Subject: Handbrake lever for a small car

We sell spare parts to garages and need a complete floor-mounted handbrake lever, with the rod that pulls the car's cable. The driver lifts it, it clicks and stays, and a thumb button lets it down. We expect to sell 30,000 a year and aim at 14 euro each ex works.

UN Regulation 13-H allows 400 N of hand force. Within that we need 2 kN on the rod and at least 20 mm of pull, in no more than 45 degrees of lift, held in steps of 4 degrees or finer. Neither 400 N at the grip nor 3.2 kN on the rod may leave a permanent set. The button should need 40 N at most.

The car is fixed. Two M8 bolts, 149 mm apart and tightened from the cabin, hold the lever. Between them the floor has an opening 118 by 32 mm, which starts 9 mm ahead of the rear bolt. One 4 mm cable serves both rear brakes. Its loop lies under the floor, 250 to 285 mm ahead of the front bolt depending on the car, and must be drawn rearward. The two sides may differ by 10 mm in slack and must still pull alike.

In the cabin we have 60 mm of width at the floor, 480 mm of length from the rear bolt, and 150 mm of height with the lever down, because of the armrest. Under the floor there is 80 mm. The whole unit should weigh 2 kg at most. Underneath it meets water, grit and road salt, and none of that may reach the cabin.

The maker is a normal supplier of car levers and pedals: presswork, machining, welding and assembly in house, with regular suppliers for forgings, castings, mouldings, springs, fasteners, heat treatment and coatings.

The designer's answer:

Sizes are in millimetres from the lever's pivot: x forward, y up. The lever's own x runs along the arm.

**1. What the hand can give**

2 kN at 400 N is a ratio of 5:1 with no friction at all. I allow about a quarter for friction, so the ratio must stay above 6.3:1 everywhere. The hand's centre sits 276 from the pivot. A lift of 37.5° moves it 181 mm and the rod 24 mm, so the mean ratio is 7.6:1. A lever 50 mm longer would still fit the cabin length, but the arm would be heavier, and the ratio is enough without it if my guess at the friction holds.

**2. Making a lifted lever pull rearward**

The cable lies ahead, on the grip's side. An output arm under the pivot moves forward as the grip rises, so it would push the rod. A point above the pivot moves rearward, but a rod there would run through the cabin. A pair of gear segments would reverse the motion, but would need more cut teeth, and the price is against that.

I use reversing cranks. A drive pin in the arm's tail, 21 from the pivot, goes down as the grip rises and turns two cranks about the rear bracket rivet. Their lower ends, 37 from that rivet, swing rearward with the rod's eye between them. A pair keeps the pull central.

- At mid lift the drive pin is 18.7 from the crank's pivot, so 2 kN on the rod needs 2 × 37 / 18.7 = 4.0 kN from the pin.
- The lever then needs 4.0 kN × 21 mm = 83 Nm, or 301 N at the hand without friction. This is the worst point of the lift.
- A round pin in a slot would bear on a line. Two 12 mm square blocks bear on 8 × 3.5 mm flats instead: 4000 / 56 = 71 MPa. They are sintered, hardened and filled with oil.

**3. Holding, and letting go**

The toothed sector is fixed in the bracket and the pawl rides in the arm. With the pawl on the bracket, the release rod in the arm would have to work a pawl that does not turn with it.

- Twelve teeth at 3.25° stand on a radius of 62.5. With 3.2 kN on the rod at mid lift, the lever holds 133 Nm, which is 2.2 kN on a tooth. Half the radius would double that.
- The holding flank is undercut by about 11° against the nose's path, so load draws the nose in. The driver must lift slightly before releasing.
- Sector and pawl are 4 mm C45, hardened to 48 HRC.
- A curved slot in the sector stops the drive pin when the lever is down. The arm's tail meets a stop rivet at full lift.

**4. An arm that houses its own latch**

A flat bar of 10 × 35 × 360 mm would weigh 1.0 kg, half the allowance, with pawl and rod outside it. A forging would need its pocket machined. A U channel folded from 2 mm S600MC, 18 wide, encloses the latch and comes off one progressive die. The 14 euro aim decides this. Its end is folded down as the spring's seat.

Bending is mild: just ahead of the pivot, 98 Nm on a section 45 deep gives about 60 MPa. The drive pin's holes are the hard point (see the check).

**5. Getting through the floor without a leak**

- Two 2 mm side plates with outward rims stand 22.5 apart on a 3 mm base plate. That gap is the arm, 18, plus two bush flanges and 0.15 of float a side.
- A 2 mm backing plate lies on the floor in sealant. Spacers 3 mm high between the plates leave room for the boot's 2.8 mm lip.
- An EPDM boot encloses the cranks' lower ends. Its wiper hangs on a thin rolling fold, because the rod dips as the cranks swing. The grease must be one that EPDM tolerates.

**6. One cable, two brakes**

The M8 rod carries a nut, a collar and a yoke of hardened 3 mm C45, with a grooved equalizer riveted between its tips. The cable is laid round a boss of radius 25. A cross bar would need two cable ends, and this car has a loop. The equalizer has a slot; the cable draws it 6 mm along, which puts the rivet at the groove's centre, so it turns like a pulley. Two posts carry the groove on past the rivet.

**7. Making 30,000 a year**

- Arm, yoke: progressive dies. The arm's bush and pin seats are reamed in line. Raw edges can cut a hand, so its die also breaks the whole outline by 0.3 mm, all but the grip's barbs; the pin holes keep their full 2 mm of wall. This is a note on the arm's drawing, and the model shows the edges sharp.
- Base plate, backing plate, floor spacers: pierced and blanked.
- Side plates: blanked, pressed and pierced, then welded to the base. The bracket is electrocoated after welding.
- Sector, pawl: blanked, teeth and nose broached, hardened. Cranks: blanked and hardened.
- Rivets, pins, crank bush, collar and the mechanism's spacers: cold headed rather than turned, again for the price.
- Pivot bushes, slide blocks: sintered, with straight walls.
- Grip, button, boot: moulded. Release rod: bent wire. Spring: coiled wire. Pull rod: eye flattened and pierced, end threaded, then hardened.
- Equalizer: two pressed halves, welded with the posts and then zinc plated.
- Bought: flange nut M8, locknut ISO 4032 M8, washer ISO 7089 M10, clip DIN 6799 7.

**8. Order of assembly**

1. Weld and coat the bracket.
2. Press the bushes into the arm. Feed in the pawl with its hooked rod, add the spacers and set the pawl's rivet. Fit spring and button.
3. Stack sector, crank bush, cranks, blocks and spacers on slave pins. Slide the stack into the arm and set the drive pin.
4. Lower this into the bracket and slide in the sector spacers. Set the bracket and stop rivets, then the pivot rivet.
5. Press on the grip. Pin the rod to the cranks and snap in the boot.
6. Rivet the equalizer into the yoke. Hold collar and nuts in line in the yoke's nest and run them onto the rod.
7. Test latching, release and proof load.

In the car the unit goes in rod first, with the boot's skirt folded. The front bolt is tightened with the lever raised.

**9. Check against the brief**

- 2 kN within 400 N: 301 N without friction, estimated 340 to 380 N with it. To be tested; if it comes out above 400 N, the arm must be longer.
- Pull of 20 mm: met, 24 at full lift and 23 held on the last tooth.
- Lift of 45° and steps of 4°: met, 37.5° and 3.25°.
- No set at 400 N: not yet shown for the near side plate (see the rod's load below), otherwise met on paper, to be proof-loaded. Near the top of the lift the drive pin acts at only 16 mm, so it carries 400 × 276 / 16.2 = 6.8 kN. That is 3.4 kN on an 8 × 2 mm hole wall, 212 MPa on average. Estimated peaks at the rims reach 450 to 500 MPa with the rod held at the first click. With a yield of 355 the rims would bed in, so the arm is of S600MC, whose yield of 600 MPa is above those peaks; it costs more, and its folds need a trial.
- The drive pin bends at 3.4 kN × 4.1 mm / 69 mm³ = 200 MPa, on a soft core of about 280. A proof test must settle it; a stronger pin steel is the first remedy.
- No set at 3.2 kN on the rod: not yet shown for the near side plate either, otherwise met on paper, to be proof-loaded. The same rims see an estimated peak of 400 MPa. The rod's worst load comes from 400 N near the top of the lift: without friction it then sees 6.8 × 21.2 / 35.1 = 4.1 kN. A yoke of 2 mm strip should yield from about 3.5 kN, so it is 3 mm thick, good for about 3.5 × 3 / 2 = 5.2 kN. Its rivet bends at 2.05 kN × 3.25 mm / 33.7 mm³ = 198 MPa, about as much as the drive pin. A far side plate of S355 should yield from about 3.8 kN on the rod, so it is of the arm's strip, good for about 3.8 × 600 / 355 = 6.4 kN; it needs a trial pressing. The near plate is still of S355. Its pivot hole is larger, for a 10 mm shank instead of 8, but its yield load must be worked out against the 4.1 kN; if it falls short, this plate too must be of S600MC.
- Button at 40 N: met by the spring, 2.04 N/mm × 15 mm = 31 N; friction to be tested.
- Bolts and opening: met, holes 71 + 78 = 149 apart, and the boot is 114.4 × 27.4 where it fills the 118 × 32 opening.
- Loop at 250 to 285 mm: met, 244 to 286 with the equalizer swung in.
- 10 mm of difference: met on paper. 30° of turn on radius 25 shifts each run 13 mm. Evenness to be tested.
- Width 60, length 480, height 150: met, 54, about 423 and 127.
- 80 mm under the floor: met, about 77 with the lever down, the yoke furthest out and the equalizer turned any way.
- 2 kg: estimated at 1.7; to be weighed.
- Salt and leakage: to be tested.
- 14 euro: not costed. The folded arm, headed pins and blanked ratchet serve it.

Weak spots, accepted unless a change is named:

- The yoke leaves 4 mm beside the nuts' flats, enough for slim pliers but not for a standard spanner. This is still open: the buyer must be asked whether that suits his garages, and if not, the yoke must be wider.
- When the two runs leave nearly parallel, the cable also bends over the boss's 6 mm corners and the 5 mm radius of the posts. Its life there needs a test; a broken cable lets a parked car roll, so if it frays, the corners and posts need larger radii.
- The pawl is clear after about half the button's 6.5 mm, so the rest is idle travel.
- The equalizer has no hard stop, since it must swing in when the cable is fitted.

Next:

1. Try the arm's folds and the far side plate's pressing in S600MC, and proof-load the whole lever, drive pin included.
2. Run the cable test.

Both hold up the release, and so do the costing, the near side plate's sum, the buyer's answer on the spanner and the tests still open in the check.

design.py (build123d, millimetres) builds the pieces and their assembly, and ends with product, the parts list, where each made piece names the folder of its shop programs. Its other words: bodies: what moves as one, the first standing still; joins: how the copies of a body hold; joints: a tree, each at 0 in the pose drawn; after: joints that move first; holds_by: the pair that keeps a setting, or hand, or load; stops: copies that meet at the end of a range; loops: pins that close a linkage; springs: their two ends; order: each copy with the way it comes from, and how far; show: about six seconds of the product at work; stands: false if it is held, hung or bolted down; mounted: what a wall, door or bench holds; along: threaded on before the wire is fixed; part_of: the larger machine; yearly: how many are made in a year; spec: the ratings, loads, sizes and flows of such a product. Part 1 of 2:

FILE: design.py
"""Ratchet handbrake lever with pull rod, yoke and cable equalizer."""
from math import atan2, cos, degrees, dist, radians, sin, tan

from build123d import *

# The sizes are those in the car: x forward, y up, z across, origin on the pivot.

SHEET, BEND_R = 2, 2  # folded and pressed sheet, and its inner radius
PLATE, CRANK_T = 4, 3.5  # sector and pawl; each crank
PLAY, SNUG, JIG_PLAY = 0.2, 0.1, 0.3  # holes over pins; in bushes and blocks, and over the rivets in arm and yoke; in the welded side plates
LEAD_IN, PUNCH_FLAT = 0.6, 0.15  # chamfers of the spacers, bushes and slide blocks, and their flat on sintered pieces

# Lever arm, along its own x
REST, SWING = 10, 37.5  # degrees over the floor, and from there to the stop
ARM_W, SPINE_Y, SPINE_END = 18, 41, 298.5
ARM_IN = ARM_W / 2 - SHEET
WALL_END, CHEEK_Y = 331, 35  # the walls run on as cheeks, which guide the button and carry the forefinger
BELLY = [(WALL_END, 14), (211, 11.5), (72, -5.5), (58, -4)]
BARBS_X, BARB = (222, 272), (8, 1.2)  # saw teeth on the lower edges, which bite into the grip
TAIL = [(-28, 21, 21), (-31.5, -8, 15), (-1, -17, 15), (24, -4, 15)]  # corners round the drive pin and the pivot
DRIVE_R, DRIVE_ANGLE = 21, 158  # drive pin in the tail
DRIVE_D, DRIVE_PLAY = 8.9, 0.03  # a shouldered pin: it slips into both walls and is riveted like the pawl's, so nothing pinches the tail
SEAT_HOLE, BUSH_TIGHT, BUSH_FLANGE, BUSH_FLOAT = 14, 0.05, 20, 0.15  # pivot bushes, pressed into the walls; their flanges run on the side plates
BUTTON_Y = 26.5
KEY_DROP, KEYWAY_W, KEYWAY_L = 7.5, 2.1, 16  # a slot in each cheek, under the button's axis
TAB_X, TAB_ROOT_W, TAB_W, TAB_HOLE = 305, ARM_W - 2 * (SHEET + BEND_R), 13, 4.4  # the spring's seat and the release rod's guide
TAB_SHOULDER, TAB_END = BUTTON_Y + 7.5, BUTTON_Y - 7

# Ratchet
TIP_R, ROOT_R, TOOTH_PITCH, TEETH = 62.5, 60, 3.25, 12
NOSE_ANGLE, FACE_LEAN = -3, 1.1  # the pawl's nose on the arm; degrees by which a tooth's tip trails its root
PAWL_AT, PAWL_HUB_R, PAWL_TAIL_R = (73, 12.5), 9, 6
SECTOR_BACK = [(-5, 16, 30), (-24, 14, 10), (-48, 4.5, 10), (-56, -15.5, 10), (-31, -15.5, 10), (-21, -22, 10), (-8, -14, 10), (43, -14, 8), (48, -4.5, 3)]
TOOTH_R, SLOT_PLAY = 0.3, 0.5
TRAVEL = 6.5  # of the button
HOOK_AT = (PAWL_AT[0] + TRAVEL / 2, 32)
WIRE_D, HOOK_Z, WIRE_END = 4, 4.7, 347.5
WIRE_PITCH, WIRE_THREAD_L = 0.7, 11  # M4, 8.5 deep in the button
JOG_FROM, JOG_TO, WIRE_BEND_R = 240, 280, 4
RELEASE_PATH = [(*HOOK_AT, PLATE / 2 + 2.5), (*HOOK_AT, -HOOK_Z), (JOG_FROM, HOOK_AT[1], -HOOK_Z), (JOG_TO, BUTTON_Y, 0), (WIRE_END, BUTTON_Y, 0)]

# Bracket
GAP = 22.5  # between the side plates; they are welded 0.3 wider, and the rivets draw them in
FLOOR_Y, RIM_H = -14, (8, 2.4)  # the rim runs out toward the apex
SIDE_CORNERS, APEX_R, SIDE_FRONT = [(-61, FLOOR_Y), (83, FLOOR_Y), (-19, 57)], 27, 69
REAR_AT, FRONT_AT, STOP_AT = (-39.5, -4), (39.5, -4), (-31, 15)
JIG_AT, JIG_D = (-11, 21), 6
BASE_T, BASE_W, BACKING_W = 3, 45, 54
BASE_ENDS, BACKING_ENDS = (-61, 67), (-68, 67)  # of their full width
EAR_ENDS, EAR_W = (-87, 80), 14  # from there both taper to an ear for each bolt
BASE_OPENING = (-58, 45)
# The finished unit goes rod first through the car's floor, the boot's skirt folded. Its backing plate is bedded on the floor in sealant,
# and the car's two M8 bolts hold it from the cabin, the front one with the lever raised
BOLTS_AT, BOLT_HOLE = [(71, 0), (-78, 0)], 9
FLOOR_SPACER_D, FLOOR_SPACER_H = 18, 3  # between the plates, round each bolt
BACKING_Y = FLOOR_Y - BASE_T - FLOOR_SPACER_H
SPACER_D, BUSH_D = 13, 12  # on the front and the rear rivet

# Reversing cranks, about the rear rivet: they make the lever pull a rod that leaves forward
PIN_AT, PIN_D = (-29, -39.5), 8  # it swings evenly about the square to the rod: 24 mm of stroke, 2 mm of dip; 7.6 : 1 from the hand in the mean, 6.6 : 1 at least
BLOCK, BLOCK_T, BLOCK_R = 12, 4.6, 2  # square slide blocks, which turn on the drive pin
SLOT = (12.2, 27.5)  # for the block, from the crank's pivot
CRANK_WEB, CRANK_EYE_R = 4.3, 9  # round the slot and the rod pin
CRANK_R = (BLOCK + PLAY) / 2 + CRANK_WEB
CRANK_Z = PLATE / 2 + 0.15
PIN_HEAD, PIN_GROOVE = (12, 2), (7, 0.95)  # groove for an E-clip DIN 6799 7
PIN_GRIP = 2 * (CRANK_Z + CRANK_T) + PLAY
PIN_L = PIN_GRIP + PIN_GROOVE[1] + 1.5

# Rivets: head (d, h), then body (d, l), tail (d, l) and head as set (d, h)
WASHER_T = 2
PIVOT_RIVET = (16, 3.5), (10, WASHER_T + SHEET + GAP), (8, SHEET), (12, 2)
BRACKET_RIVET = (10, 3), (7, SHEET + GAP), (7, SHEET), (10, 2.5)
STOP_RIVET = (8, 1.6), (6, SHEET + GAP), (4.5, SHEET), (7, 1.6)
LEVER_RIVET = (12, 1.6), (8, ARM_W - SHEET), (6.5, SHEET), (9.5, 1.6)
DRIVE_PIN = (12, 1.5), (DRIVE_D, ARM_W - SHEET), (8, SHEET), (10.5, 1.5)  # both heads lie 0.6 under the bushes' flanges
YOKE_T, TIP_GAP = 3, 11  # the yoke's strip, and the gap between its tips
YOKE_RIVET = (10, 2), (7, YOKE_T + TIP_GAP), (5.5, YOKE_T), (8.5, 1.6)

# Grip and button
GRIP_FROM, GRIP_STEP, GRIP_TOP, GRIP_W, GRIP_R = 211, 10, 46.5, 28, 6.5
GRIP_UNDER = [2.5, 2.5, 4.5, 6.5, 7.5, 6.5, 4.5, 4.5, 6, 9, 10.5, 9.5, 6.5, 5]  # two finger hollows
GRIP_TO = GRIP_FROM + GRIP_STEP * (len(GRIP_UNDER) - 1)
BUTTON_H, BUTTON_W, BUTTON_L, BUTTON_R, BUTTON_WALL = 26, 18, 15.5, 5.5, 2
SEAM = 0.15  # a fine bead across the button's face
BUTTON_X = WALL_END + TRAVEL  # its rim, which meets the cheeks when it is pressed
MOUTH = (31, 21.4, 6.5)  # of the grip, 1.5 clear of the button at least: height, width, corner
BLADE_W, BLADE_T, BLADE_L = 13.5, 1.8, 14.5  # a cross behind the button, which slides between the cheeks and seats the spring
KEY_W = 16.5  # a third blade runs in the cheeks' slots, and keeps the button square and level
BOSS_D, BOSS_BACK, BOSS_BORE = (7.6, 8.2), 20.5, (4.8, 4.4)  # it takes the release rod, and its end centres the spring
TAP_FROM, TAP_L, CORE_L = 1.5, 10, 12
SPRING_D, SPRING_WIRE, SPRING_FREE = 11, 1, 26.5
SPRING_L = BUTTON_X - BLADE_L - TAB_X

# Boot
BOOT_FROM, BOOT_TO, BOOT_W, BOOT_R, BOOT_WALL, BOOT_BOTTOM = -66, 46, 25, 6, 2.5, -57
LIP, LIP_H, LIP_TAPER, SQUEEZE = 1.2, 2.8, 36, 0.4  # the lip and its lead-in, and the squeeze on the backing plate and the rod
FOLD_R, FOLD_HALF, FOLD_BACK, FOLD_WALL, WIPER_L = 6.7, 1.8, 3.7, 1, 6  # a rolling fold, on which the rod's wiper follows its dip of 1.5
HOOD_L = WIPER_L + 2  # the room round the wiper, under a hood on the skirt
SKIRT_FROM, SKIRT_TO, SKIRT_W, SKIRT_R, SKIRT_Y, SKIRT_CROWN = -74, 81, 69, 21, -36.5, 150  # the skirt is a shallow, even trough
NOSE_D, NOSE_TO, NOSE_ROOT_D, NOSE_ROOT_TO, PAD_X = 23, 78, 28, 66, 62

# Pull rod and yoke, along the rod from its pin
ROD_SLOPE, ROD_D, PITCH, ROD_L, THREAD_L = -2.7, 8, 1.25, 329.5, 95  # M8
EYE_L, EYE_END = 30, 8.5
# The yoke leaves 4 mm beside the nuts' flats: room for slim pliers, not for a standard spanner
YOKE_X, YOKE_ROLL, YOKE_W, YOKE_GAP, YOKE_TIP_R = 235.5, -11, 22, 21.5, 9.5
YOKE_BEND_R = 1.5 * YOKE_T  # the least that a hardening steel bears
YOKE_STEP, YOKE_FLAT, YOKE_L = 76, 100, 109  # from the closed end to the two bends and the rivet
YOKE_EAR, YOKE_HOLE = (12, 1.5), 8.5
LEG_Z, TIP_Z = (YOKE_GAP + YOKE_T) / 2, (TIP_GAP + YOKE_T) / 2
YOKE_LEG = [(YOKE_T / 2, LEG_Z), (YOKE_STEP, LEG_Z), (YOKE_FLAT, TIP_Z), (YOKE_L + YOKE_TIP_R, TIP_Z)]  # middle line
SEAT_D, SEAT_BORE, SEAT_L, NUT_H, LOCKNUT_X, LOCKNUT_H = 19.5, 8.4, 8, 8, 309.5, 6.8

# Equalizer, from its rivet. In use it lies inside the yoke; its groove is open all round, for a 4 mm cable whose runs leave at any spread
EQ_SWUNG, EQ_W, EQ_BACK, EQ_CENTRE, EQ_R = 18, 58, 8, 1, 38
EQ_GAP, EQ_BEND, EQ_FLARE = 5.5, 7.5, 6  # between the halves at the rivet; the saddle flares from there on
GROOVE_CENTRE, GROOVE_R, BOSS_CHORD, BOSS_CORNER, BOSS_DRAFT = 6, 25, 12.5, 6, 2  # the saddle's boss, whose round shoulder reaches into the cover's window
WINDOW_IN = 0.5  # the window's edge lies on the boss's round shoulder, so the boss stands level with the cover and not under it
# The rivet lies in a slot, and the cable draws the equalizer along it until the rivet is at the groove's centre
POST_D, POST_ANGLE, POST_PROUD = 10, 98, 1  # two posts carry the groove on past the rivet; standing proud of it, they turn the equalizer back

LOW = (Align.CENTER, Align.CENTER, Align.MIN)


def polar(radius, angle):
    return radius * cos(radians(angle)), radius * sin(radians(angle))


def turned(point, angle):
    return tuple(Vector(point).rotate(Axis.Z, angle))[:2]


def bearing(start, end):
    return degrees(atan2(end[1] - start[1], end[0] - start[0]))


DRIVE_AT = polar(DRIVE_R, DRIVE_ANGLE)
DRIVE_DOWN, DRIVE_UP = turned(DRIVE_AT, REST), turned(DRIVE_AT, REST + SWING)
SLOT_ANGLE = bearing(REAR_AT, DRIVE_DOWN)
POSTS_AT = [Vector(GROOVE_CENTRE, 0) + Vector(polar(GROOVE_R + POST_PROUD - POST_D / 2, k * POST_ANGLE)) for k in (1, -1)]
TAIL_X = turned(STOP_AT, -REST - SWING)[0] + STOP_RIVET[1][0] / 2  # the arm's rear edge meets the stop rivet


def rounded(corners):
    """A face through (x, y, corner radius)."""
    with BuildSketch() as shape:
        Polygon(*[c[:2] for c in corners], align=None)
        for x, y, radius in corners:
            if radius:
                fillet(shape.vertices().sort_by_distance((x, y, 0))[0], radius)
    face = shape.face()
    return face if face.normal_at().Z > 0 else -face


def link(a, b, radius):
    """A round-ended bar from a to b."""
    with BuildSketch() as shape:
        with Locations((Vector(a) + Vector(b)) / 2):
            SlotCenterToCenter(dist(a, b), 2 * radius, rotation=bearing(a, b))
    return shape.sketch


def folded(*middle, thickness=SHEET, inner=BEND_R):
    """The side view of a sheet that is folded along this middle line."""
    with BuildSketch() as shape:
        with BuildLine():
            FilletPolyline(*middle, radius=inner + thickness / 2)
        trace(line_width=thickness)
    return shape.sketch


def pierce(*holes):
    """Round holes (place, diameter), to be taken from a sketch."""
    return [Pos(*at) * Circle(d / 2, mode=Mode.PRIVATE) for at, d in holes]


def arm_wall():
    (x1, y1), (x0, y0) = BELLY[:2]
    edge = lambda x, down, radius: (x, y0 + (y1 - y0) * (x - x0) / (x1 - x0) - down, radius)
    barbs = [corner for x in BARBS_X for corner in (edge(x - 0.5, 0, 0.5), edge(x, BARB[1], 0.5), edge(x + BARB[0], 0, 2))]
    low, high = (BUTTON_Y - KEY_DROP + k * KEYWAY_W / 2 for k in (-1, 1))
    keyway = [(WALL_END, low, 1), (WALL_END - KEYWAY_L, low, 1), (WALL_END - KEYWAY_L, high, 1), (WALL_END, high, 1)]
    return rounded([(TAIL_X, SPINE_Y, 0), (TAIL_X, 27, 6), *TAIL, *[(*p, 20) for p in BELLY[:0:-1]], *barbs, (*BELLY[0], 2), *keyway,
                    (WALL_END, CHEEK_Y, 2), (SPINE_END, CHEEK_Y, 1), (SPINE_END, SPINE_Y, 0)])


def tab_face():
    """The spring's seat, seen from the button: height along x."""
    side = [(TAB_END, TAB_W / 2, 2), (TAB_SHOULDER - 1.5, TAB_W / 2, 1), (TAB_SHOULDER, TAB_ROOT_W / 2, 1), (SPINE_Y, TAB_ROOT_W / 2, 0)]
    return rounded([*side, *[(y, -z, r) for y, z, r in side[::-1]]])


def make_lever_arm():
    with BuildPart() as arm:
        with BuildSketch(Plane.YZ):
            top, side = SPINE_Y - SHEET / 2, ARM_IN + SHEET / 2
            add(folded((-SPINE_Y, -side), (top, -side), (top, side), (-SPINE_Y, side)))
        extrude(amount=WALL_END, both=True)
        extrude(arm_wall(), ARM_W, both=True, mode=Mode.INTERSECT)
        with BuildPart():  # the spine's end is folded down as the spring's seat
            with BuildSketch():
                add(folded((SPINE_END, top), (TAB_X - SHEET / 2, top), (TAB_X - SHEET / 2, TAB_END)))
            extrude(amount=TAB_W / 2, both=True)
            extrude(Plane.YZ.offset(TAB_X) * tab_face(), SPINE_END - TAB_X, mode=Mode.INTERSECT)
        with Locations(Plane.YZ.offset(TAB_X) * Pos(BUTTON_Y, 0)):
            Hole(TAB_HOLE / 2, SHEET)
        Hole(SEAT_HOLE / 2)
        for way, end in ((-1, 1), (1, 2)):
            with Locations((*DRIVE_AT, way * side)):
                Hole((DRIVE_PIN[end][0] + DRIVE_PLAY) / 2, SHEET)
            with Locations((*PAWL_AT, way * side)):
                Hole((LEVER_RIVET[end][0] + SNUG) / 2, SHEET)
    return arm.part


def side_form(inset):
    """The outside (inset 0) or the inside of a side plate's pressing, before it is trimmed."""
    rear, front, apex = SIDE_CORNERS
    with BuildPart() as form:
        with BuildSketch(Plane.XY.offset(inset)):
            add(rounded([(rear[0] - 25, FLOOR_Y, 0), (*front, 0), (apex[0] - 0.1 * (front[0] - apex[0]), apex[1] + 0.1 * (apex[1] - FLOOR_Y), APEX_R)]))
            offset(amount=-inset)
        extrude(amount=2 * RIM_H[0])
        fillet(form.faces().sort_by(Axis.Z)[0].edges(), BEND_R + SHEET - inset)
    return form.part


def side_holes(end):
    """end: 1 for the plate under the rivets' heads, 2 for the one on their tails."""
    rivets = [((0, 0), PIVOT_RIVET), (REAR_AT, BRACKET_RIVET), (FRONT_AT, BRACKET_RIVET), (STOP_AT, STOP_RIVET)]
    return [(JIG_AT, JIG_D), *[(at, rivet[end][0] + JIG_PLAY) for at, rivet in rivets]]


def side_plate(end):
    rear, front, apex = SIDE_CORNERS
    with BuildPart() as plate:
        add(side_form(0))
        add(side_form(SHEET), mode=Mode.SUBTRACT)
        extrude(rounded([(*rear, 0), (*front, 0), (*apex, APEX_R)]), RIM_H[0], mode=Mode.INTERSECT)
        split(bisect_by=Plane.YZ.offset(SIDE_FRONT), keep=Keep.BOTTOM)
        split(bisect_by=Plane((0, FLOOR_Y, RIM_H[0]), z_dir=(0, RIM_H[0] - RIM_H[1], 59)), keep=Keep.BOTTOM)
        for at, d in side_holes(end):
            with Locations(at):
                Hole(d / 2)
    return plate.part


def make_near_side_plate():
    return mirror(side_plate(1), Plane.XY)


def make_far_side_plate():
    return side_plate(2)


def floor_plate(width, ends, opening):
    """Base plate or backing plate, flat."""
    with BuildSketch() as plate:
        side = [(EAR_ENDS[1], EAR_W / 2, 6), (ends[1], width / 2, 6), (ends[0], width / 2, 6), (EAR_ENDS[0], EAR_W / 2, 6)]
        add(rounded([*side, *[(x, -y, r) for x, y, r in side[::-1]]]))
        add([opening, *pierce(*[(at, BOLT_HOLE) for at in BOLTS_AT])], mode=Mode.SUBTRACT)
    return plate.sketch


def window(start, end, width, radius):
    with BuildSketch() as plan, Locations(((start + end) / 2, 0)):
        RectangleRounded(end - start, width, radius)
    return plan.sketch


def neck(grown):
    return window(BOOT_FROM - grown, BOOT_TO + grown, BOOT_W + 2 * grown, BOOT_R + grown)


def make_base_plate():
    with BuildPart() as plate:
        extrude(floor_plate(BASE_W, BASE_ENDS, window(*BASE_OPENING, GAP, 5)), BASE_T)
    return plate.part


def make_backing_plate():
    with BuildPart() as plate:
        extrude(floor_plate(BACKING_W, BACKING_ENDS, neck(-SQUEEZE)), SHEET)
    return plate.part


def make_sector():
    first, drive = REST + NOSE_ANGLE, REST + DRIVE_ANGLE
    teeth = []
    for k in range(TEETH):
        root = first + k * TOOTH_PITCH
        teeth += [(*polar(ROOT_R, root), TOOTH_R), (*polar(TIP_R, root + TOOTH_PITCH - FACE_LEAN), TOOTH_R)]
    last = first + TEETH * TOOTH_PITCH
    with BuildPart() as sector:
        with BuildSketch():
            add(rounded([*SECTOR_BACK, (*polar(ROOT_R, -3), 4), *teeth, (*polar(ROOT_R - 3, last + 2), 3)]))
            with BuildLine(mode=Mode.PRIVATE) as path:  # the drive pin's slot; its upper end is the lever's lower stop
                CenterArc((0, 0), DRIVE_R, drive + degrees(SLOT_PLAY / DRIVE_R), SWING)
            SlotArc(path.wire(), DRIVE_D + 2 * SLOT_PLAY, mode=Mode.SUBTRACT)
            add(pierce(((0, 0), PIVOT_RIVET[1][0] + PLAY), (REAR_AT, BUSH_D + PLAY), (FRONT_AT, BRACKET_RIVET[1][0] + PLAY)), mode=Mode.SUBTRACT)
        extrude(amount=PLATE / 2, both=True)
    return sector.part


def make_pawl():
    nose = Vector(polar(ROOT_R, NOSE_ANGLE))
    face = (Vector(polar(TIP_R, NOSE_ANGLE - FACE_LEAN)) - nose).normalized()
    heel, chin = nose + face * 8, nose + face.rotate(Axis.Z, 63) * 5
    with BuildPart() as pawl:
        with BuildSketch() as shape:
            add(rounded([(nose.X, nose.Y, 0.4), (heel.X, heel.Y, 4), (PAWL_AT[0] + 7.5, PAWL_AT[1] - 2, 0), (PAWL_AT[0] - 7.5, PAWL_AT[1], 0), (chin.X, chin.Y, 2)]))
            with Locations(PAWL_AT):
                Circle(PAWL_HUB_R)
            add(link(PAWL_AT, HOOK_AT, PAWL_TAIL_R))
            fillet(shape.vertices().filter_by(lambda v: abs(dist((v.X, v.Y), PAWL_AT) - PAWL_HUB_R) < 0.01 and abs(v.Y - PAWL_AT[1]) > 0.01), 4)
            add(pierce((PAWL_AT, LEVER_RIVET[1][0] + PLAY), (HOOK_AT, WIRE_D + 1)), mode=Mode.SUBTRACT)
        extrude(amount=PLATE / 2, both=True)
    return pawl.part


def make_crank():
    """From its pivot, x along the slot; the web under the slot takes the block's thrust straight to the rod pin."""
    x, y = turned(Vector(PIN_AT) - Vector(REAR_AT), -SLOT_ANGLE)
    front, corner, eye = SLOT[1] + CRANK_WEB, BLOCK_R + CRANK_WEB, CRANK_EYE_R
    with BuildPart() as crank:
        with BuildSketch():
            add(rounded([(-CRANK_R, CRANK_R, CRANK_R), (x - eye - 1, y - eye, eye), (x + eye / 2, y - eye, eye), (front, -7, corner), (front, CRANK_R, corner)]))
            add(window(*SLOT, BLOCK + PLAY, BLOCK_R), mode=Mode.SUBTRACT)
            add(pierce(((0, 0), BUSH_D + PLAY), ((x, y), PIN_D + PLAY)), mode=Mode.SUBTRACT)
        extrude(amount=CRANK_T)
    return crank.part


def eased(radius, low, high, way):
    """The section's line along a sintered bore (way 1) or outside (-1): each chamfer ends in a flat, which spares the punch a feather edge."""
    flat, face = radius + way * PUNCH_FLAT, radius + way * (PUNCH_FLAT + LEAD_IN)
    return [(face, low), (flat, low + LEAD_IN), (radius, low + LEAD_IN), (radius, high - LEAD_IN), (flat, high - LEAD_IN), (face, high)]


def make_slide_block():
    with BuildPart() as block:
        with BuildSketch():
            RectangleRounded(BLOCK, BLOCK, BLOCK_R)
        extrude(amount=BLOCK_T)
        with BuildSketch(Plane.XZ):
            Polygon((0, 0), *eased((DRIVE_D + SNUG) / 2, 0, BLOCK_T, 1), (0, BLOCK_T), align=None)
        revolve(axis=Axis.Z, mode=Mode.SUBTRACT)
    return block.part

def make_pivot_bush():
    """From the wall's outer face; the inner end centres the sector."""
    low, high, seat = PLATE / 2 + BUSH_FLOAT - ARM_W / 2, (GAP - ARM_W) / 2 - BUSH_FLOAT, (SEAT_HOLE + BUSH_TIGHT) / 2
    with BuildPart() as bush:
        with BuildSketch(Plane.XZ):
            bore = eased((PIVOT_RIVET[1][0] + SNUG) / 2, low, high, 1)
            Polygon(*eased(seat, low, high, -1)[:3], (seat, 0), (BUSH_FLANGE / 2, 0), *eased(BUSH_FLANGE / 2, low, high, -1)[3:], *bore[::-1], align=None)
        revolve(axis=Axis.Z)
    return bush.part


def ring(bore, outside, length, edge=0):
    with BuildPart() as part:
        Cylinder(outside / 2, length, align=LOW)
        Hole(bore / 2)
        if edge:
            chamfer(part.edges().filter_by(GeomType.CIRCLE), edge)
    return part.part


def make_floor_spacer():
    return ring(BOLT_HOLE, FLOOR_SPACER_D, FLOOR_SPACER_H)


def make_sector_spacer():
    return ring(BRACKET_RIVET[1][0] + PLAY, SPACER_D, (GAP - PLATE) / 2, LEAD_IN)

def make_crank_bush():
    return ring(BRACKET_RIVET[1][0] + PLAY, BUSH_D, GAP, LEAD_IN)


def make_pivot_spacer():
    return ring(BUSH_D + PLAY, 15.5, GAP / 2 - CRANK_Z - CRANK_T - 0.35, LEAD_IN)


def make_pawl_spacer():
    return ring(LEVER_RIVET[1][0] + PLAY, 13, ARM_IN - CRANK_Z - 0.1, LEAD_IN)


def rivet_head(head):
    with BuildPart() as part:
        Cylinder(head[0] / 2, head[1], align=LOW)
        fillet(part.edges().sort_by(Axis.Z)[-1], head[1] / 2)
    return part.part


def rivet(head, body, tail, closed):
    """A rivet as set: the head stands on z = 0, the shank points to -z."""
    with BuildPart() as part:
        add(rivet_head(head))
        z = 0
        for d, length in (body, tail, closed):
            z -= length
            with Locations((0, 0, z)):
                Cylinder(d / 2, length, align=LOW)
        fillet(part.edges().sort_by(Axis.Z)[0], closed[1] / 2)
    return part.part


def make_pivot_rivet():
    return rivet(*PIVOT_RIVET)


def make_bracket_rivet():
    return rivet(*BRACKET_RIVET)


def make_stop_rivet():
    return rivet(*STOP_RIVET)


def make_lever_rivet():
    return rivet(*LEVER_RIVET)


def make_drive_pin():
    return rivet(*DRIVE_PIN)


def make_yoke_rivet():
    return rivet(*YOKE_RIVET)


def make_rod_pin():
    with BuildPart() as pin:
        Cylinder(PIN_HEAD[0] / 2, PIN_HEAD[1], align=LOW)
        with Locations((0, 0, -PIN_L)):
            Cylinder(PIN_D / 2, PIN_L, align=LOW)
        with Locations((0, 0, -PIN_GRIP - PIN_GROOVE[1])):
            add(ring(PIN_GROOVE[0], PIN_HEAD[0], PIN_GROOVE[1]), mode=Mode.SUBTRACT)
    return pin.part


def make_release_rod():
    with BuildPart() as rod:
        with BuildLine() as path:
            FilletPolyline(*RELEASE_PATH, radius=WIRE_BEND_R)
        with BuildSketch(Plane.YZ.offset(WIRE_END)), Locations((BUTTON_Y, 0)):
            Circle(WIRE_D / 2)
        sweep(path=path.wire())
    return rod.part


def make_button_spring():
    return ring(SPRING_D - 2 * SPRING_WIRE, SPRING_D, SPRING_L)


def button_cap():
    with BuildPart() as cap:
        with BuildSketch():
            RectangleRounded(BUTTON_H, BUTTON_W, BUTTON_R)
        extrude(amount=BUTTON_L, taper=0.7)
        fillet(cap.faces().sort_by(Axis.Z)[-1].edges(), 4.5)
        with BuildSketch(Plane.XZ):
            foot, top = BUTTON_H / 2 - SEAM, BUTTON_L + SEAM
            add(rounded([(-foot, 0, 0), (foot, 0, 0), (foot - SEAM, top, 4), (SEAM - foot, top, 4)]))
        extrude(amount=SEAM, both=True)
    return cap.part


def moulded_button():
    deep, core = BUTTON_L - BUTTON_WALL, (WIRE_D - WIRE_PITCH) / 2
    blades = [(0, 0, BLADE_W), (0, 90, 2 * KEY_DROP), (-KEY_DROP, 0, KEY_W)]
    with BuildPart() as button:
        add(button_cap())
        with BuildPart(mode=Mode.SUBTRACT) as room:
            with BuildSketch():
                RectangleRounded(BUTTON_H - 2 * BUTTON_WALL, BUTTON_W - 2 * BUTTON_WALL, BUTTON_R - BUTTON_WALL)
            extrude(amount=deep, taper=0.7)
            fillet(room.faces().sort_by(Axis.Z)[-1].edges(), 1.5)
            for x, turn, _ in blades:  # leaves the ribs from which the blades grow
                with BuildSketch(), Locations((x, 0)):
                    Rectangle(BLADE_T, BUTTON_H, rotation=turn)
                extrude(amount=deep, taper=-0.5, mode=Mode.SUBTRACT)
        for x, turn, width in blades:
            with BuildSketch(), Locations((x, 0)):
                Rectangle(BLADE_T, width, rotation=turn)
            extrude(amount=-BLADE_L, taper=0.5)
        with Locations((0, 0, -BOSS_BACK)):
            Cone(BOSS_D[0] / 2, BOSS_D[1] / 2, BOSS_BACK + deep, align=LOW)
            Cone(BOSS_BORE[0] / 2, BOSS_BORE[1] / 2, BOSS_BACK + TAP_FROM, align=LOW, mode=Mode.SUBTRACT)
        with Locations((0, 0, TAP_FROM)):
            Cone(core, core - 0.12, CORE_L, align=LOW, mode=Mode.SUBTRACT)
    return button.part


def make_button():
    with BuildPart() as button:
        add(moulded_button())
        with Locations((0, 0, TAP_FROM)):
            Cylinder(WIRE_D / 2, TAP_L, align=LOW, mode=Mode.SUBTRACT)
    return button.part


def grip_body():
    with BuildPart() as body:
        for k, under in enumerate(GRIP_UNDER):
            with BuildSketch(Plane.YZ.offset(GRIP_FROM + k * GRIP_STEP)) as section:
                half, crown = GRIP_W / 2, 0.8
                with BuildLine():
                    top = ThreePointArc((GRIP_TOP - crown, -half), (GRIP_TOP, 0), (GRIP_TOP - crown, half))
                    bottom = ThreePointArc((under + crown, half), (under, 0), (under + crown, -half))
                    Line(top @ 1, bottom @ 0)
                    Line(bottom @ 1, top @ 0)
                make_face()
                fillet(section.vertices(), GRIP_R)
        loft()
        ends = body.faces().sort_by(Axis.X)
        fillet(ends[0].edges() + ends[-1].edges(), 2.8)
    return body.part


def grip_socket():
    # the room for the arm, a little tight on it, and a channel that thins the grip's underside
    half, top, corner = ARM_W / 2 - 0.25, SPINE_Y - 0.25, BEND_R + SHEET
    with BuildPart() as socket:
        for x, under, channel in ((GRIP_FROM, BELLY[1][1] + 0.25, 3.2), (WALL_END, BELLY[0][1] + 0.5, 0.6)):
            with BuildSketch(Plane.YZ.offset(x)):
                side = [(under - channel, ARM_IN - 1.5, 0), (under, ARM_IN, 0), (under, half, 0), (top, half, corner)]
                add(rounded([*side, *[(y, -z, r) for y, z, r in side[::-1]]]))
        loft()
    return socket.part


def grip_mouth():
    with BuildPart() as mouth:
        with BuildSketch(Plane.YZ.offset(GRIP_TO)), Locations((BUTTON_Y - 0.5, 0)):
            RectangleRounded(*MOUTH)
        extrude(amount=WALL_END - GRIP_TO, taper=1)
    return mouth.part


def make_grip():
    with BuildPart() as grip:
        add(grip_body())
        add([grip_socket(), grip_mouth()], mode=Mode.SUBTRACT)
    return grip.part


def level(y):
    """A plane parallel to the floor, its z upward."""
    return Plane((0, y, 0), x_dir=(1, 0, 0), z_dir=(0, 1, 0))


def rod_at(x):
    return x, PIN_AT[1] + (x - PIN_AT[0]) * tan(radians(ROD_SLOPE)), 0


def nose_plane(x):
    return Plane(rod_at(x), x_dir=(0, 0, 1), z_dir=polar(1, ROD_SLOPE))


def dished(under):
    """All above the skirt's hollow top, lowered by so much."""
    with BuildPart() as drum, Locations((0, SKIRT_Y + SKIRT_CROWN)):
        Cylinder(SKIRT_CROWN + under, 300, rotation=(0, 90, 0))
    return drum.part


def skirt_plan(inset):
    with BuildPart() as prism:
        with BuildSketch(level(SKIRT_Y)), Locations(((SKIRT_FROM + SKIRT_TO) / 2, 0)):
            RectangleRounded(SKIRT_TO - SKIRT_FROM - 2 * inset, SKIRT_W - 2 * inset, SKIRT_R - inset)
        extrude(amount=10, both=True)
    return prism.part


def boot_room():
    with BuildPart() as room:
        extrude(level(BOOT_BOTTOM + BOOT_WALL) * neck(-BOOT_WALL), BACKING_Y + LIP_H - BOOT_BOTTOM - BOOT_WALL)
        fillet(room.faces().sort_by(Axis.Y)[0].edges(), BOOT_R - BOOT_WALL - 1)
    return room.part


def nose_room():
    with BuildPart() as room:
        with BuildSketch(nose_plane(BOOT_TO)):
            Circle(NOSE_D / 2 - BOOT_WALL)
        extrude(amount=SKIRT_TO - BOOT_TO + 5)
        add(dished(BOOT_WALL), mode=Mode.SUBTRACT)
        with BuildSketch(nose_plane(BOOT_TO)):
            Circle(NOSE_D / 2 - BOOT_WALL)
        extrude(amount=HOOD_L)
        with BuildSketch(nose_plane(BOOT_TO)):  # through the front wall
            Circle(FOLD_R + FOLD_HALF - FOLD_WALL / 2)
        extrude(amount=-FOLD_BACK)
    return room.part


def wiper():
    """The fold and the sleeve that wipes the rod, along z from the boot's front wall."""
    outer, inner, lip = FOLD_R + FOLD_HALF, FOLD_R - FOLD_HALF, ROD_D / 2 - SQUEEZE + FOLD_WALL / 2
    with BuildPart() as part:
        with BuildSketch(Plane.XZ):
            with BuildLine():
                Line((outer, -1), (outer, -FOLD_BACK))
                ThreePointArc((outer, -FOLD_BACK), (FOLD_R, -FOLD_BACK - FOLD_HALF), (inner, -FOLD_BACK))
            trace(line_width=FOLD_WALL)
            Polygon(*[(r + k * FOLD_WALL / 2, z) for r, z, k in ((inner, -FOLD_BACK, -1), (inner, -FOLD_BACK, 1), (lip, WIPER_L, 1), (lip, WIPER_L, -1))], align=None)
        revolve(axis=Axis.Z)
    return part.part


def make_boot():
    with BuildPart() as boot:
        add(skirt_plan(0))
        add(dished(BOOT_WALL), mode=Mode.INTERSECT)
        for d, to in ((NOSE_D, NOSE_TO), (NOSE_ROOT_D, NOSE_ROOT_TO)):
            with BuildSketch(nose_plane(BOOT_TO - 1)):
                Circle(d / 2)
            extrude(amount=to - BOOT_TO + 1)
        add([dished(-2), dished(0) & skirt_plan(3)], mode=Mode.SUBTRACT)  # leaves a rim
        with BuildSketch(nose_plane(BOOT_TO - 1)):
            Circle(NOSE_D / 2 - 0.5)
        extrude(amount=HOOD_L + BOOT_WALL)
        with BuildPart():
            extrude(level(BOOT_BOTTOM) * neck(0), BACKING_Y - BOOT_BOTTOM)
            fillet(faces().sort_by(Axis.Y)[0].edges(), BOOT_R - 1)
        extrude(level(BACKING_Y) * neck(LIP), LIP_H, taper=LIP_TAPER)  # the lip that snaps over the backing plate
        extrude(level(BACKING_Y - SHEET + SQUEEZE) * neck(LIP), -BOOT_WALL)
        with Locations(level(SKIRT_Y + 2.5) * Pos(PAD_X, 0)):  # round pad on the skirt
            Cylinder(5, 3, align=(Align.CENTER, Align.CENTER, Align.MAX))
            Hole(2, 2)
        add([boot_room(), nose_room()], mode=Mode.SUBTRACT)
        add(nose_plane(BOOT_TO) * wiper())
    return boot.part


def make_pull_rod():
    wide, thick, flat_to = 1.96 * ROD_D, 0.4 * ROD_D, EYE_L - EYE_END
    with BuildPart() as rod:
        with BuildSketch(Plane.YZ.offset(flat_to)):
            Rectangle(wide, thick)
        with BuildSketch(Plane.YZ.offset(flat_to + 1.2 * ROD_D)):
            Circle(ROD_D / 2)
        loft()
        with BuildSketch(Plane.YZ.offset(flat_to)):
            Rectangle(wide, thick)
        extrude(amount=-EYE_L)
        with BuildSketch(Plane.YZ.offset(ROD_L)):
            Circle(ROD_D / 2)
        extrude(amount=flat_to + 1.2 * ROD_D - ROD_L)
        chamfer(rod.edges().sort_by(Axis.X)[-1], 0.5)
        Hole((PIN_D + PLAY) / 2)
    return rod.part


def make_yoke():
    with BuildPart() as yoke:
        with BuildSketch(Plane.XZ):
            add(folded(*[(x, -z) for x, z in YOKE_LEG[::-1]], *YOKE_LEG, thickness=YOKE_T, inner=YOKE_BEND_R))
        extrude(amount=YOKE_W / 2, both=True)
        with BuildSketch():
            Polygon((0, -YOKE_W / 2), (YOKE_STEP, -YOKE_W / 2), (YOKE_L, -YOKE_TIP_R), (YOKE_L, YOKE_TIP_R), (YOKE_STEP, YOKE_W / 2), (0, YOKE_W / 2), align=None)
            with Locations((YOKE_L, 0)):
                Circle(YOKE_TIP_R)
        extrude(amount=YOKE_GAP, both=True, mode=Mode.INTERSECT)
        with BuildSketch(Plane.YZ):  # the closed end keeps two ears from the strip
            Rectangle(YOKE_W + 2 * YOKE_EAR[1], YOKE_EAR[0])
        extrude(amount=YOKE_T)
        with Locations(Plane.YZ):
            Hole(YOKE_HOLE / 2, YOKE_T)
        for way, (d, _) in ((1, YOKE_RIVET[1]), (-1, YOKE_RIVET[2])):
            with Locations((YOKE_L, 0, way * TIP_Z)):
                Hole((d + SNUG) / 2, YOKE_T)
    return yoke.part


def make_seat_collar():
    with BuildPart() as collar:
        add(ring(SEAT_BORE, SEAT_D, SEAT_L))
        outer = collar.edges().filter_by(GeomType.CIRCLE).group_by(SortBy.RADIUS)[-1].sort_by(Axis.Z)
        fillet(outer[0], YOKE_BEND_R - 0.8)  # clears the yoke's bends
        fillet(outer[1], 1)
    return collar.part


def equalizer_outline():
    half = EQ_W / 2
    with BuildSketch() as plan:
        add(rounded([(-EQ_BACK, -7, 10), (0, -half, 2), (60, -half, 0), (60, half, 0), (0, half, 2), (-EQ_BACK, 7, 10)]))
        with Locations((EQ_CENTRE, 0)):
            Circle(EQ_R, mode=Mode.INTERSECT)
        fillet(plan.vertices().filter_by(lambda v: v.X > BOSS_CHORD and abs(v.Y) > 1), 3)
    return plan.sketch


def dee(inset):
    """The outline of the boss, so much smaller."""
    with BuildSketch() as shape:
        with Locations((GROOVE_CENTRE, 0)):
            Circle(GROOVE_R - inset)
        with Locations((BOSS_CHORD + inset, 0)):
            Rectangle(EQ_W, EQ_W, align=(Align.MIN, Align.CENTER), mode=Mode.INTERSECT)
        fillet(shape.vertices().group_by(Axis.X)[0], BOSS_CORNER - inset)
    return shape.sketch


def rivet_slot():
    return link((0, 0), (GROOVE_CENTRE, 0), (YOKE_RIVET[1][0] + PLAY) / 2)


def make_equalizer_post():
    with BuildPart() as post:
        Cylinder(POST_D / 2, EQ_GAP)
        fillet(post.edges().filter_by(GeomType.CIRCLE), 0.3)
    return post.part


def make_equalizer_cover():
    with BuildPart() as cover:
        with BuildSketch(Plane.XY.offset(EQ_GAP / 2)):
            add(equalizer_outline())
            add([dee(WINDOW_IN), rivet_slot()], mode=Mode.SUBTRACT)
        extrude(amount=SHEET)
    return cover.part


def saddle_form(under):
    """All below the saddle's upper face (under 0) or its lower face; the cable runs round the boss."""
    x, z, top = EQ_BEND - under * tan(radians(EQ_FLARE / 2)), -EQ_GAP / 2 - under, EQ_GAP / 2 + SHEET - under
    with BuildPart() as form:
        with BuildSketch(Plane.XZ):
            add(rounded([(-30, z, 0), (-30, -30, 0), (x + 60, -30, 0), (x + 60, z - 60 * tan(radians(EQ_FLARE)), 0), (x, z, BEND_R + SHEET - under)]))
        extrude(amount=EQ_W, both=True)
        loft([Plane.XY.offset(top - down) * dee(under + (BEND_R + SHEET - under - down) * tan(radians(BOSS_DRAFT))) for down in (0, 20)])
        fillet(form.faces().sort_by(Axis.Z)[-1].edges(), BEND_R + SHEET - under)
        fillet([wire for face in form.faces() for wire in face.inner_wires()][0].edges(), BEND_R + under)
    return form.part


def make_equalizer_saddle():
    with BuildPart() as saddle:
        add(saddle_form(0))
        add(saddle_form(SHEET), mode=Mode.SUBTRACT)
        extrude(equalizer_outline(), 20, both=True, mode=Mode.INTERSECT)
        extrude(rivet_slot(), 20, both=True, mode=Mode.SUBTRACT)
    return saddle.part


def hexagon(height):
    """M8 nut, 13 across flats."""
    with BuildPart() as part:
        with BuildSketch():
            RegularPolygon(6.5, 6, major_radius=False)
        extrude(amount=height)
        with BuildSketch(Plane.XZ):
            Polygon((0, 0), (6.5, 0), (7.6, 0.8), (7.6, height - 0.8), (6.5, height), (0, height), align=None)
        revolve(axis=Axis.Z, mode=Mode.INTERSECT)
    return part.part


def make_locknut():
    with BuildPart() as nut:
        add(hexagon(LOCKNUT_H))
        Hole(ROD_D / 2)
    return nut.part


def make_adjusting_nut():
    with BuildPart() as nut:
        add(hexagon(NUT_H))
        Cylinder(17.9 / 2, 1.2, align=LOW)
        with Locations((0, 0, 1.2)):
            Cone(17.9 / 2, 6.5, 1.1, align=LOW)
        Hole(ROD_D / 2)
    return nut.part


def make_pivot_washer():
    return ring(10.5, 20, WASHER_T)


def make_pin_clip():
    with BuildPart() as clip:
        add(ring(PIN_GROOVE[0], 14, 0.9))
        with Locations((7, 0, 0)):
            Box(14, 5.8, 2, mode=Mode.SUBTRACT)
    return clip.part


CAR = Plane((0, 0, SKIRT_W / 2), x_dir=(0, -1, 0), z_dir=(0, 0, -1)).location
ARM = CAR * Rot(0, 0, REST)
CRANK = CAR * Pos(*REAR_AT) * Rot(0, 0, SLOT_ANGLE)
ROD = CAR * Pos(*PIN_AT) * Rot(0, 0, ROD_SLOPE)
FLIP, ALONG = Rot(180, 0, 0), Plane.YZ.location
YOKE = ROD * Pos(YOKE_X, 0) * Rot(YOKE_ROLL, 0, 0) * FLIP
EQUALIZER = YOKE * Pos(YOKE_L, 0) * Rot(0, 0, -EQ_SWUNG)
OUTSIDE = GAP / 2 + SHEET
NUT_X = YOKE_X + YOKE_T + SEAT_L

if __name__ == "__main__":
    crank, sector_spacer, pivot_spacer, pawl_spacer = make_crank(), make_sector_spacer(), make_pivot_spacer(), make_pawl_spacer()
    bracket_rivet, floor_spacer, bush, block = make_bracket_rivet(), make_floor_spacer(), make_pivot_bush(), make_slide_block()
    post, sides = make_equalizer_post(), (FLIP, Location())

    assembly = Compound(children=[
        CAR * level(FLOOR_Y).location * FLIP * make_base_plate(),  # Base plate-1
        *[CAR * level(BACKING_Y).location * Pos(*at) * floor_spacer for at in BOLTS_AT],  # Floor spacer
        CAR * level(BACKING_Y - SHEET).location * make_backing_plate(),  # Backing plate-1
        CAR * Pos(0, 0, -GAP / 2) * make_near_side_plate(),  # Near side plate-1
        CAR * Pos(0, 0, GAP / 2) * make_far_side_plate(),  # Far side plate-1
        CAR * make_sector(),  # Sector-1
        *[CAR * Pos(*FRONT_AT) * side * Pos(0, 0, PLATE / 2) * sector_spacer for side in sides],  # Sector spacer
        CAR * Pos(*REAR_AT, -GAP / 2) * make_crank_bush(),  # Crank bush-1
        *[CAR * Pos(*at, -OUTSIDE) * FLIP * bracket_rivet for at in (REAR_AT, FRONT_AT)],  # Bracket rivet
        CAR * Pos(*STOP_AT, -OUTSIDE) * FLIP * make_stop_rivet(),  # Stop rivet-1
        CAR * Pos(0, 0, -OUTSIDE) * FLIP * make_pivot_washer(),  # Pivot washer-1
        CAR * Pos(0, 0, -OUTSIDE - WASHER_T) * FLIP * make_pivot_rivet(),  # Pivot rivet-1
        *[CRANK * side * Pos(0, 0, CRANK_Z + CRANK_T + PLAY) * pivot_spacer for side in sides],  # Pivot spacer
        CAR * make_boot(),  # Boot-1
        ARM * make_lever_arm(),  # Lever arm-1
        *[ARM * side * Pos(0, 0, ARM_W / 2) * bush for side in sides],  # Pivot bush
        ARM * Pos(*PAWL_AT, -ARM_W / 2) * FLIP * make_lever_rivet(),  # Lever rivet-1
        ARM * Pos(*DRIVE_AT, -ARM_W / 2) * FLIP * make_drive_pin(),  # Drive pin-1
        *[ARM * Pos(*PAWL_AT) * side * Pos(0, 0, CRANK_Z) * pawl_spacer for side in sides],  # Pawl spacer
        ARM * make_pawl(),  # Pawl-1
        ARM * make_grip(),  # Grip-1
        ARM * make_release_rod(),  # Release rod-1
        ARM * Pos(TAB_X, BUTTON_Y) * ALONG * make_button_spring(),  # Button spring-1
        ARM * Pos(BUTTON_X, BUTTON_Y) * ALONG * make_button(),  # Button-1
        *[CRANK * Pos(0, 0, z) * crank for z in (-CRANK_Z - CRANK_T, CRANK_Z)],  # Crank
        *[CRANK * Pos(dist(REAR_AT, DRIVE_DOWN), 0) * side * Pos(0, 0, CRANK_Z) * block for side in sides],  # Slide block
        CAR * Pos(*PIN_AT, -CRANK_Z - CRANK_T) * FLIP * make_rod_pin(),  # Rod pin-1
        CAR * Pos(*PIN_AT, PIN_GRIP - CRANK_Z - CRANK_T) * make_pin_clip(),  # Pin clip-1
        ROD * make_pull_rod(),  # Pull rod-1
        YOKE * make_yoke(),  # Yoke-1
        ROD * Pos(YOKE_X + YOKE_T, 0) * ALONG * make_seat_collar(),  # Seat collar-1
        ROD * Pos(NUT_X, 0) * ALONG * make_adjusting_nut(),  # Adjusting nut-1
        ROD * Pos(LOCKNUT_X, 0) * ALONG * make_locknut(),  # Locknut-1
        YOKE * Pos(YOKE_L, 0, TIP_GAP / 2 + YOKE_T) * make_yoke_rivet(),  # Yoke rivet-1
        EQUALIZER * make_equalizer_saddle(),  # Equalizer saddle-1
        *[EQUALIZER * Pos(at) * post for at in POSTS_AT],  # Equalizer post
        EQUALIZER * make_equalizer_cover(),  # Equalizer cover-1
    ])


def made(name, material, finish, **more):
    return name, {"folder": name.lower().replace(" ", "_"), "material": material, "finish": finish, **more}


def at(frame, *point):
    return [round(v, 3) for v in (frame * Pos(*point)).position]


def way(frame, *direction):
    return [round(v, 5) for v in (frame * Pos(*direction)).position - frame.position]


def thread(male, start, end, d=ROD_D, pitch=PITCH):
    return [{"male": male, "d": d, "pitch": pitch, "from": start, "to": end}]


def put(copies, direction, travel):
    return {"put": copies.split(", "), "from": direction, "travel": travel}


BLACK, ZINC, DARK = "black paint", "zinc steel", "blackened steel"
RIVET_STEEL, PIN_STEEL, BOLT_STEEL = "cold-heading steel C10C", "case-hardening steel 16MnCr5", "bolt steel 23MnB4"
STRIP_STEEL = "structural steel S355"  # the cold-forming strip S355MC
STRONG_STRIP = "structural steel S600MC"  # for the rims of the drive pin's holes, and the far side plate
APART, RUN_OUT, SETTING = LOCKNUT_X - NUT_X - NUT_H, 6 * PITCH, 32 * PITCH
ADJUST, PER_MM = APART + RUN_OUT, 360 / PITCH
SLACK = {"locknut": RUN_OUT * PER_MM, "nut": ADJUST * PER_MM}
ACROSS, NEAR, UP, DOWN = way(CAR, 0, 0, 1), way(CAR, 0, 0, -1), way(CAR, 0, 1, 0), way(CAR, 0, -1, 0)
ARM_WAY, ROD_WAY = way(ARM, 1, 0, 0), way(ROD, 1, 0, 0)
PAWL_SWING = 2 * degrees(atan2(TRAVEL / 2, HOOK_AT[1] - PAWL_AT[1]))
HELD = (TEETH - 1) * TOOTH_PITCH
CRANK_SWING, CRANK_ARM = SLOT_ANGLE - bearing(REAR_AT, DRIVE_UP), dist(REAR_AT, PIN_AT)
WIPER_AT = rod_at(BOOT_TO + WIPER_L - 1)
ROD_SWING = CRANK_SWING - ROD_SLOPE + bearing(tuple(Vector(REAR_AT) + (Vector(PIN_AT) - Vector(REAR_AT)).rotate(Axis.Z, -CRANK_SWING)), WIPER_AT)
BLOCK_WAY = [r - dist(REAR_AT, DRIVE_DOWN) for r in (SLOT[0] + BLOCK / 2, SLOT[1] - BLOCK / 2)]
FLOOR_SPACERS = [f"Floor spacer-{k + 1}" for k in range(len(BOLTS_AT))]
POSTS = [f"Equalizer post-{k + 1}" for k in range(len(POSTS_AT))]
product = {
    "name": "Ratchet handbrake lever",
    "yearly": 30000,
    "part_of": "car",
    "stands": False,
    "mounted": ["Base plate-1", "Backing plate-1"],
    "pieces": dict([
        made("Lever arm", STRONG_STRIP, BLACK),
        made("Near side plate", STRIP_STEEL, BLACK),
        made("Far side plate", STRONG_STRIP, BLACK),
        made("Base plate", STRIP_STEEL, BLACK),
        made("Floor spacer", STRIP_STEEL, BLACK),
        made("Backing plate", "mild steel S235", BLACK),
        made("Boot", "rubber EPDM", "black rubber"),
        made("Sector", "steel C45", DARK),
        made("Pawl", "steel C45", DARK),
        made("Crank", "steel C45", DARK),
        made("Slide block", "sintered steel", "steel"),
        made("Pivot bush", "sintered steel", "steel"),
        made("Sector spacer", RIVET_STEEL, ZINC),
        made("Crank bush", "alloy steel 42CrMo4", DARK),
        made("Pivot spacer", RIVET_STEEL, ZINC),
        made("Pawl spacer", RIVET_STEEL, ZINC),
        made("Pivot rivet", BOLT_STEEL, ZINC, set=True),
        made("Bracket rivet", BOLT_STEEL, ZINC, set=True),
        made("Stop rivet", BOLT_STEEL, ZINC, set=True),
        made("Lever rivet", BOLT_STEEL, ZINC, set=True),
        made("Drive pin", RIVET_STEEL, "ground steel", set=True),
        made("Yoke rivet", RIVET_STEEL, ZINC, set=True),
        made("Rod pin", PIN_STEEL, ZINC),
        made("Release rod", BOLT_STEEL, ZINC, threads=thread(True, [WIRE_END - WIRE_THREAD_L, BUTTON_Y, 0], [WIRE_END, BUTTON_Y, 0], WIRE_D, WIRE_PITCH)),
        made("Button spring", "spring steel", DARK),
        made("Button", "PP", "black plastic", threads=thread(False, [0, 0, TAP_FROM], [0, 0, TAP_FROM + TAP_L], WIRE_D, WIRE_PITCH)),
        made("Grip", "TPE", "black plastic"),
        made("Pull rod", BOLT_STEEL, ZINC, threads=thread(True, [ROD_L - THREAD_L, 0, 0], [ROD_L, 0, 0])),
        made("Yoke", "steel C45", ZINC),
        made("Seat collar", RIVET_STEEL, ZINC),
        made("Equalizer saddle", STRIP_STEEL, ZINC),
        made("Equalizer cover", STRIP_STEEL, ZINC),
        made("Equalizer post", RIVET_STEEL, ZINC),
        ("Adjusting nut", {"bought": "flange nut M8, smooth, class 8, zinc plated, DIN 6923", "material": "steel, class 8", "finish": ZINC, "grams": 7.9,
                           "threads": thread(False, [0, 0, 0], [0, 0, NUT_H])}),
        ("Locknut", {"bought": "ISO4032 M8", "finish": ZINC}),
        ("Pivot washer", {"bought": "ISO7089 M10", "material": "steel, 200 HV", "finish": "black zinc flake"}),  # coated to ISO 10683, 8 um, with a black top coat
        ("Pin clip", {"bought": "DIN6799 7"}),
    ]),
    "bodies": {  # spacers, rod pin and seat collar are captive, but free to turn in their bodies
        "bracket": ["Base plate-1"],
        "lever": ["Lever arm-1", "Pivot bush-1", "Pivot bush-2", "Lever rivet-1", "Drive pin-1", "Pawl spacer-1", "Pawl spacer-2", "Grip-1", "Button spring-1"],
        "pawl": ["Pawl-1"],
        "button": ["Release rod-1", "Button-1"],
        "crank": ["Crank-1"],
        "far crank": ["Crank-2"],
        "block": ["Slide block-1"],
        "far block": ["Slide block-2"],
        "rod": ["Pull rod-1", "Rod pin-1", "Pin clip-1"],
        "locknut": ["Locknut-1"],
        "nut": ["Adjusting nut-1"],
        "yoke": ["Yoke-1", "Seat collar-1", "Yoke rivet-1"],
        "equalizer": ["Equalizer saddle-1", "Equalizer cover-1", *POSTS],
    },
    "joins": [
        *[[plate, "Base plate-1", "weld"] for plate in ("Near side plate-1", "Far side plate-1")],  # MIG, stitched along the rim, on pins through the rivet holes
        *[[spacer, plate, "weld"] for spacer in FLOOR_SPACERS for plate in ("Backing plate-1", "Base plate-1")],  # MIG, at the ears' flush tips; in the car the bolts clamp them
        ["Equalizer cover-1", "Equalizer saddle-1", "weld"],  # MIG, in the window: at its front and its two corners
        *[[post, half, "weld"] for post in POSTS for half in ("Equalizer saddle-1", "Equalizer cover-1")],  # projection welded in a jig, both ends at once
        *[[piece, "Lever arm-1", "press"] for piece in ("Pivot bush-1", "Pivot bush-2")],
        *[[rivet, "Far side plate-1", "stake"] for rivet in ("Pivot rivet-1", "Bracket rivet-1", "Bracket rivet-2", "Stop rivet-1")],
        *[[piece, "Lever arm-1", "stake"] for piece in ("Lever rivet-1", "Drive pin-1")],
        ["Yoke rivet-1", "Yoke-1", "stake"],
        ["Grip-1", "Lever arm-1", "snap"],  # it is pressed on 0.5 tight, and the barbs bite in
        ["Boot-1", "Backing plate-1", "snap"],
        ["Pin clip-1", "Rod pin-1", "snap"],
    ],
    "joints": [
        # The lever rises without the button and needs it only to go down; the button works at any lift once the pawl is unloaded
        {"name": "lift", "type": "hinge", "on": "bracket", "moves": "lever", "at": at(CAR, 0, 0), "axis": ACROSS, "range": [0, SWING], "after": {"button": TRAVEL}, "holds_by": ["Pawl-1", "Sector-1"]},
        {"name": "button", "type": "slide", "on": "lever", "moves": "button", "at": at(ARM, WALL_END, BUTTON_Y), "axis": way(ARM, -1, 0, 0), "range": [0, TRAVEL], "after": {"lift": 0}},
        {"name": "pawl", "type": "hinge", "on": "lever", "moves": "pawl", "at": at(ARM, *PAWL_AT), "axis": ACROSS, "range": [0, PAWL_SWING]},
        {"name": "crank", "type": "hinge", "on": "bracket", "moves": "crank", "at": at(CAR, *REAR_AT), "axis": NEAR, "range": [0, CRANK_SWING]},
        {"name": "far crank", "type": "hinge", "on": "bracket", "moves": "far crank", "at": at(CAR, *REAR_AT), "axis": NEAR, "range": [0, CRANK_SWING]},
        *[{"name": side + "block", "type": "slide", "on": side + "crank", "moves": side + "block", "at": at(CAR, *DRIVE_DOWN), "axis": way(CRANK, 1, 0, 0), "range": BLOCK_WAY} for side in ("", "far ")],
        {"name": "rod", "type": "hinge", "on": "crank", "moves": "rod", "at": at(CAR, *PIN_AT), "axis": ACROSS, "range": [0, ROD_SWING]},
        # The cable keeps the yoke on the nut, and both nuts then run 5 mm further, to the rod's end; with the equalizer swung in, the nut sets from 25 mm on
        {"name": "locknut", "type": "screw", "on": "rod", "moves": "locknut", "at": at(ROD, LOCKNUT_X, 0), "axis": ROD_WAY, "pitch": PITCH, "range": [-APART * PER_MM, SLACK["locknut"]]},
        {"name": "nut", "type": "screw", "on": "rod", "moves": "nut", "at": at(ROD, NUT_X, 0), "axis": ROD_WAY, "pitch": PITCH, "range": [0, SLACK["nut"]],
         "after": {"locknut": SLACK["locknut"]}, "holds_by": ["Locknut-1", "Adjusting nut-1"]},
        {"name": "yoke", "type": "turn-slide", "on": "rod", "moves": "yoke", "at": at(ROD, YOKE_X, 0), "axis": ROD_WAY, "range": [0, ADJUST], "after": SLACK, "holds_by": "load"},
        {"name": "equalizer", "type": "turn-slide", "on": "yoke", "moves": "equalizer", "at": at(YOKE, YOKE_L, 0), "axis": ROD_WAY, "about": way(YOKE, 0, 0, -1),
         "range": [0, GROOVE_CENTRE], "after": {**SLACK, "yoke.slide": ADJUST, "equalizer.turn": 180 - EQ_SWUNG}, "holds_by": "load"},
    ],
    "loops": [
        *[{"between": [block, "lever"], "at": at(ARM, *DRIVE_AT), "axis": ACROSS} for block in ("block", "far block")],
        {"between": ["far crank", "rod"], "at": at(CAR, *PIN_AT), "axis": ACROSS},
        {"type": "slot", "between": ["rod", "bracket"], "at": at(CAR, *WIPER_AT), "axis": ACROSS, "along": ROD_WAY},
        {"type": "slot", "between": ["pawl", "button"], "at": at(ARM, *HOOK_AT), "axis": ACROSS, "along": way(ARM, *(Vector(HOOK_AT) - Vector(PAWL_AT)).normalized())},
    ],
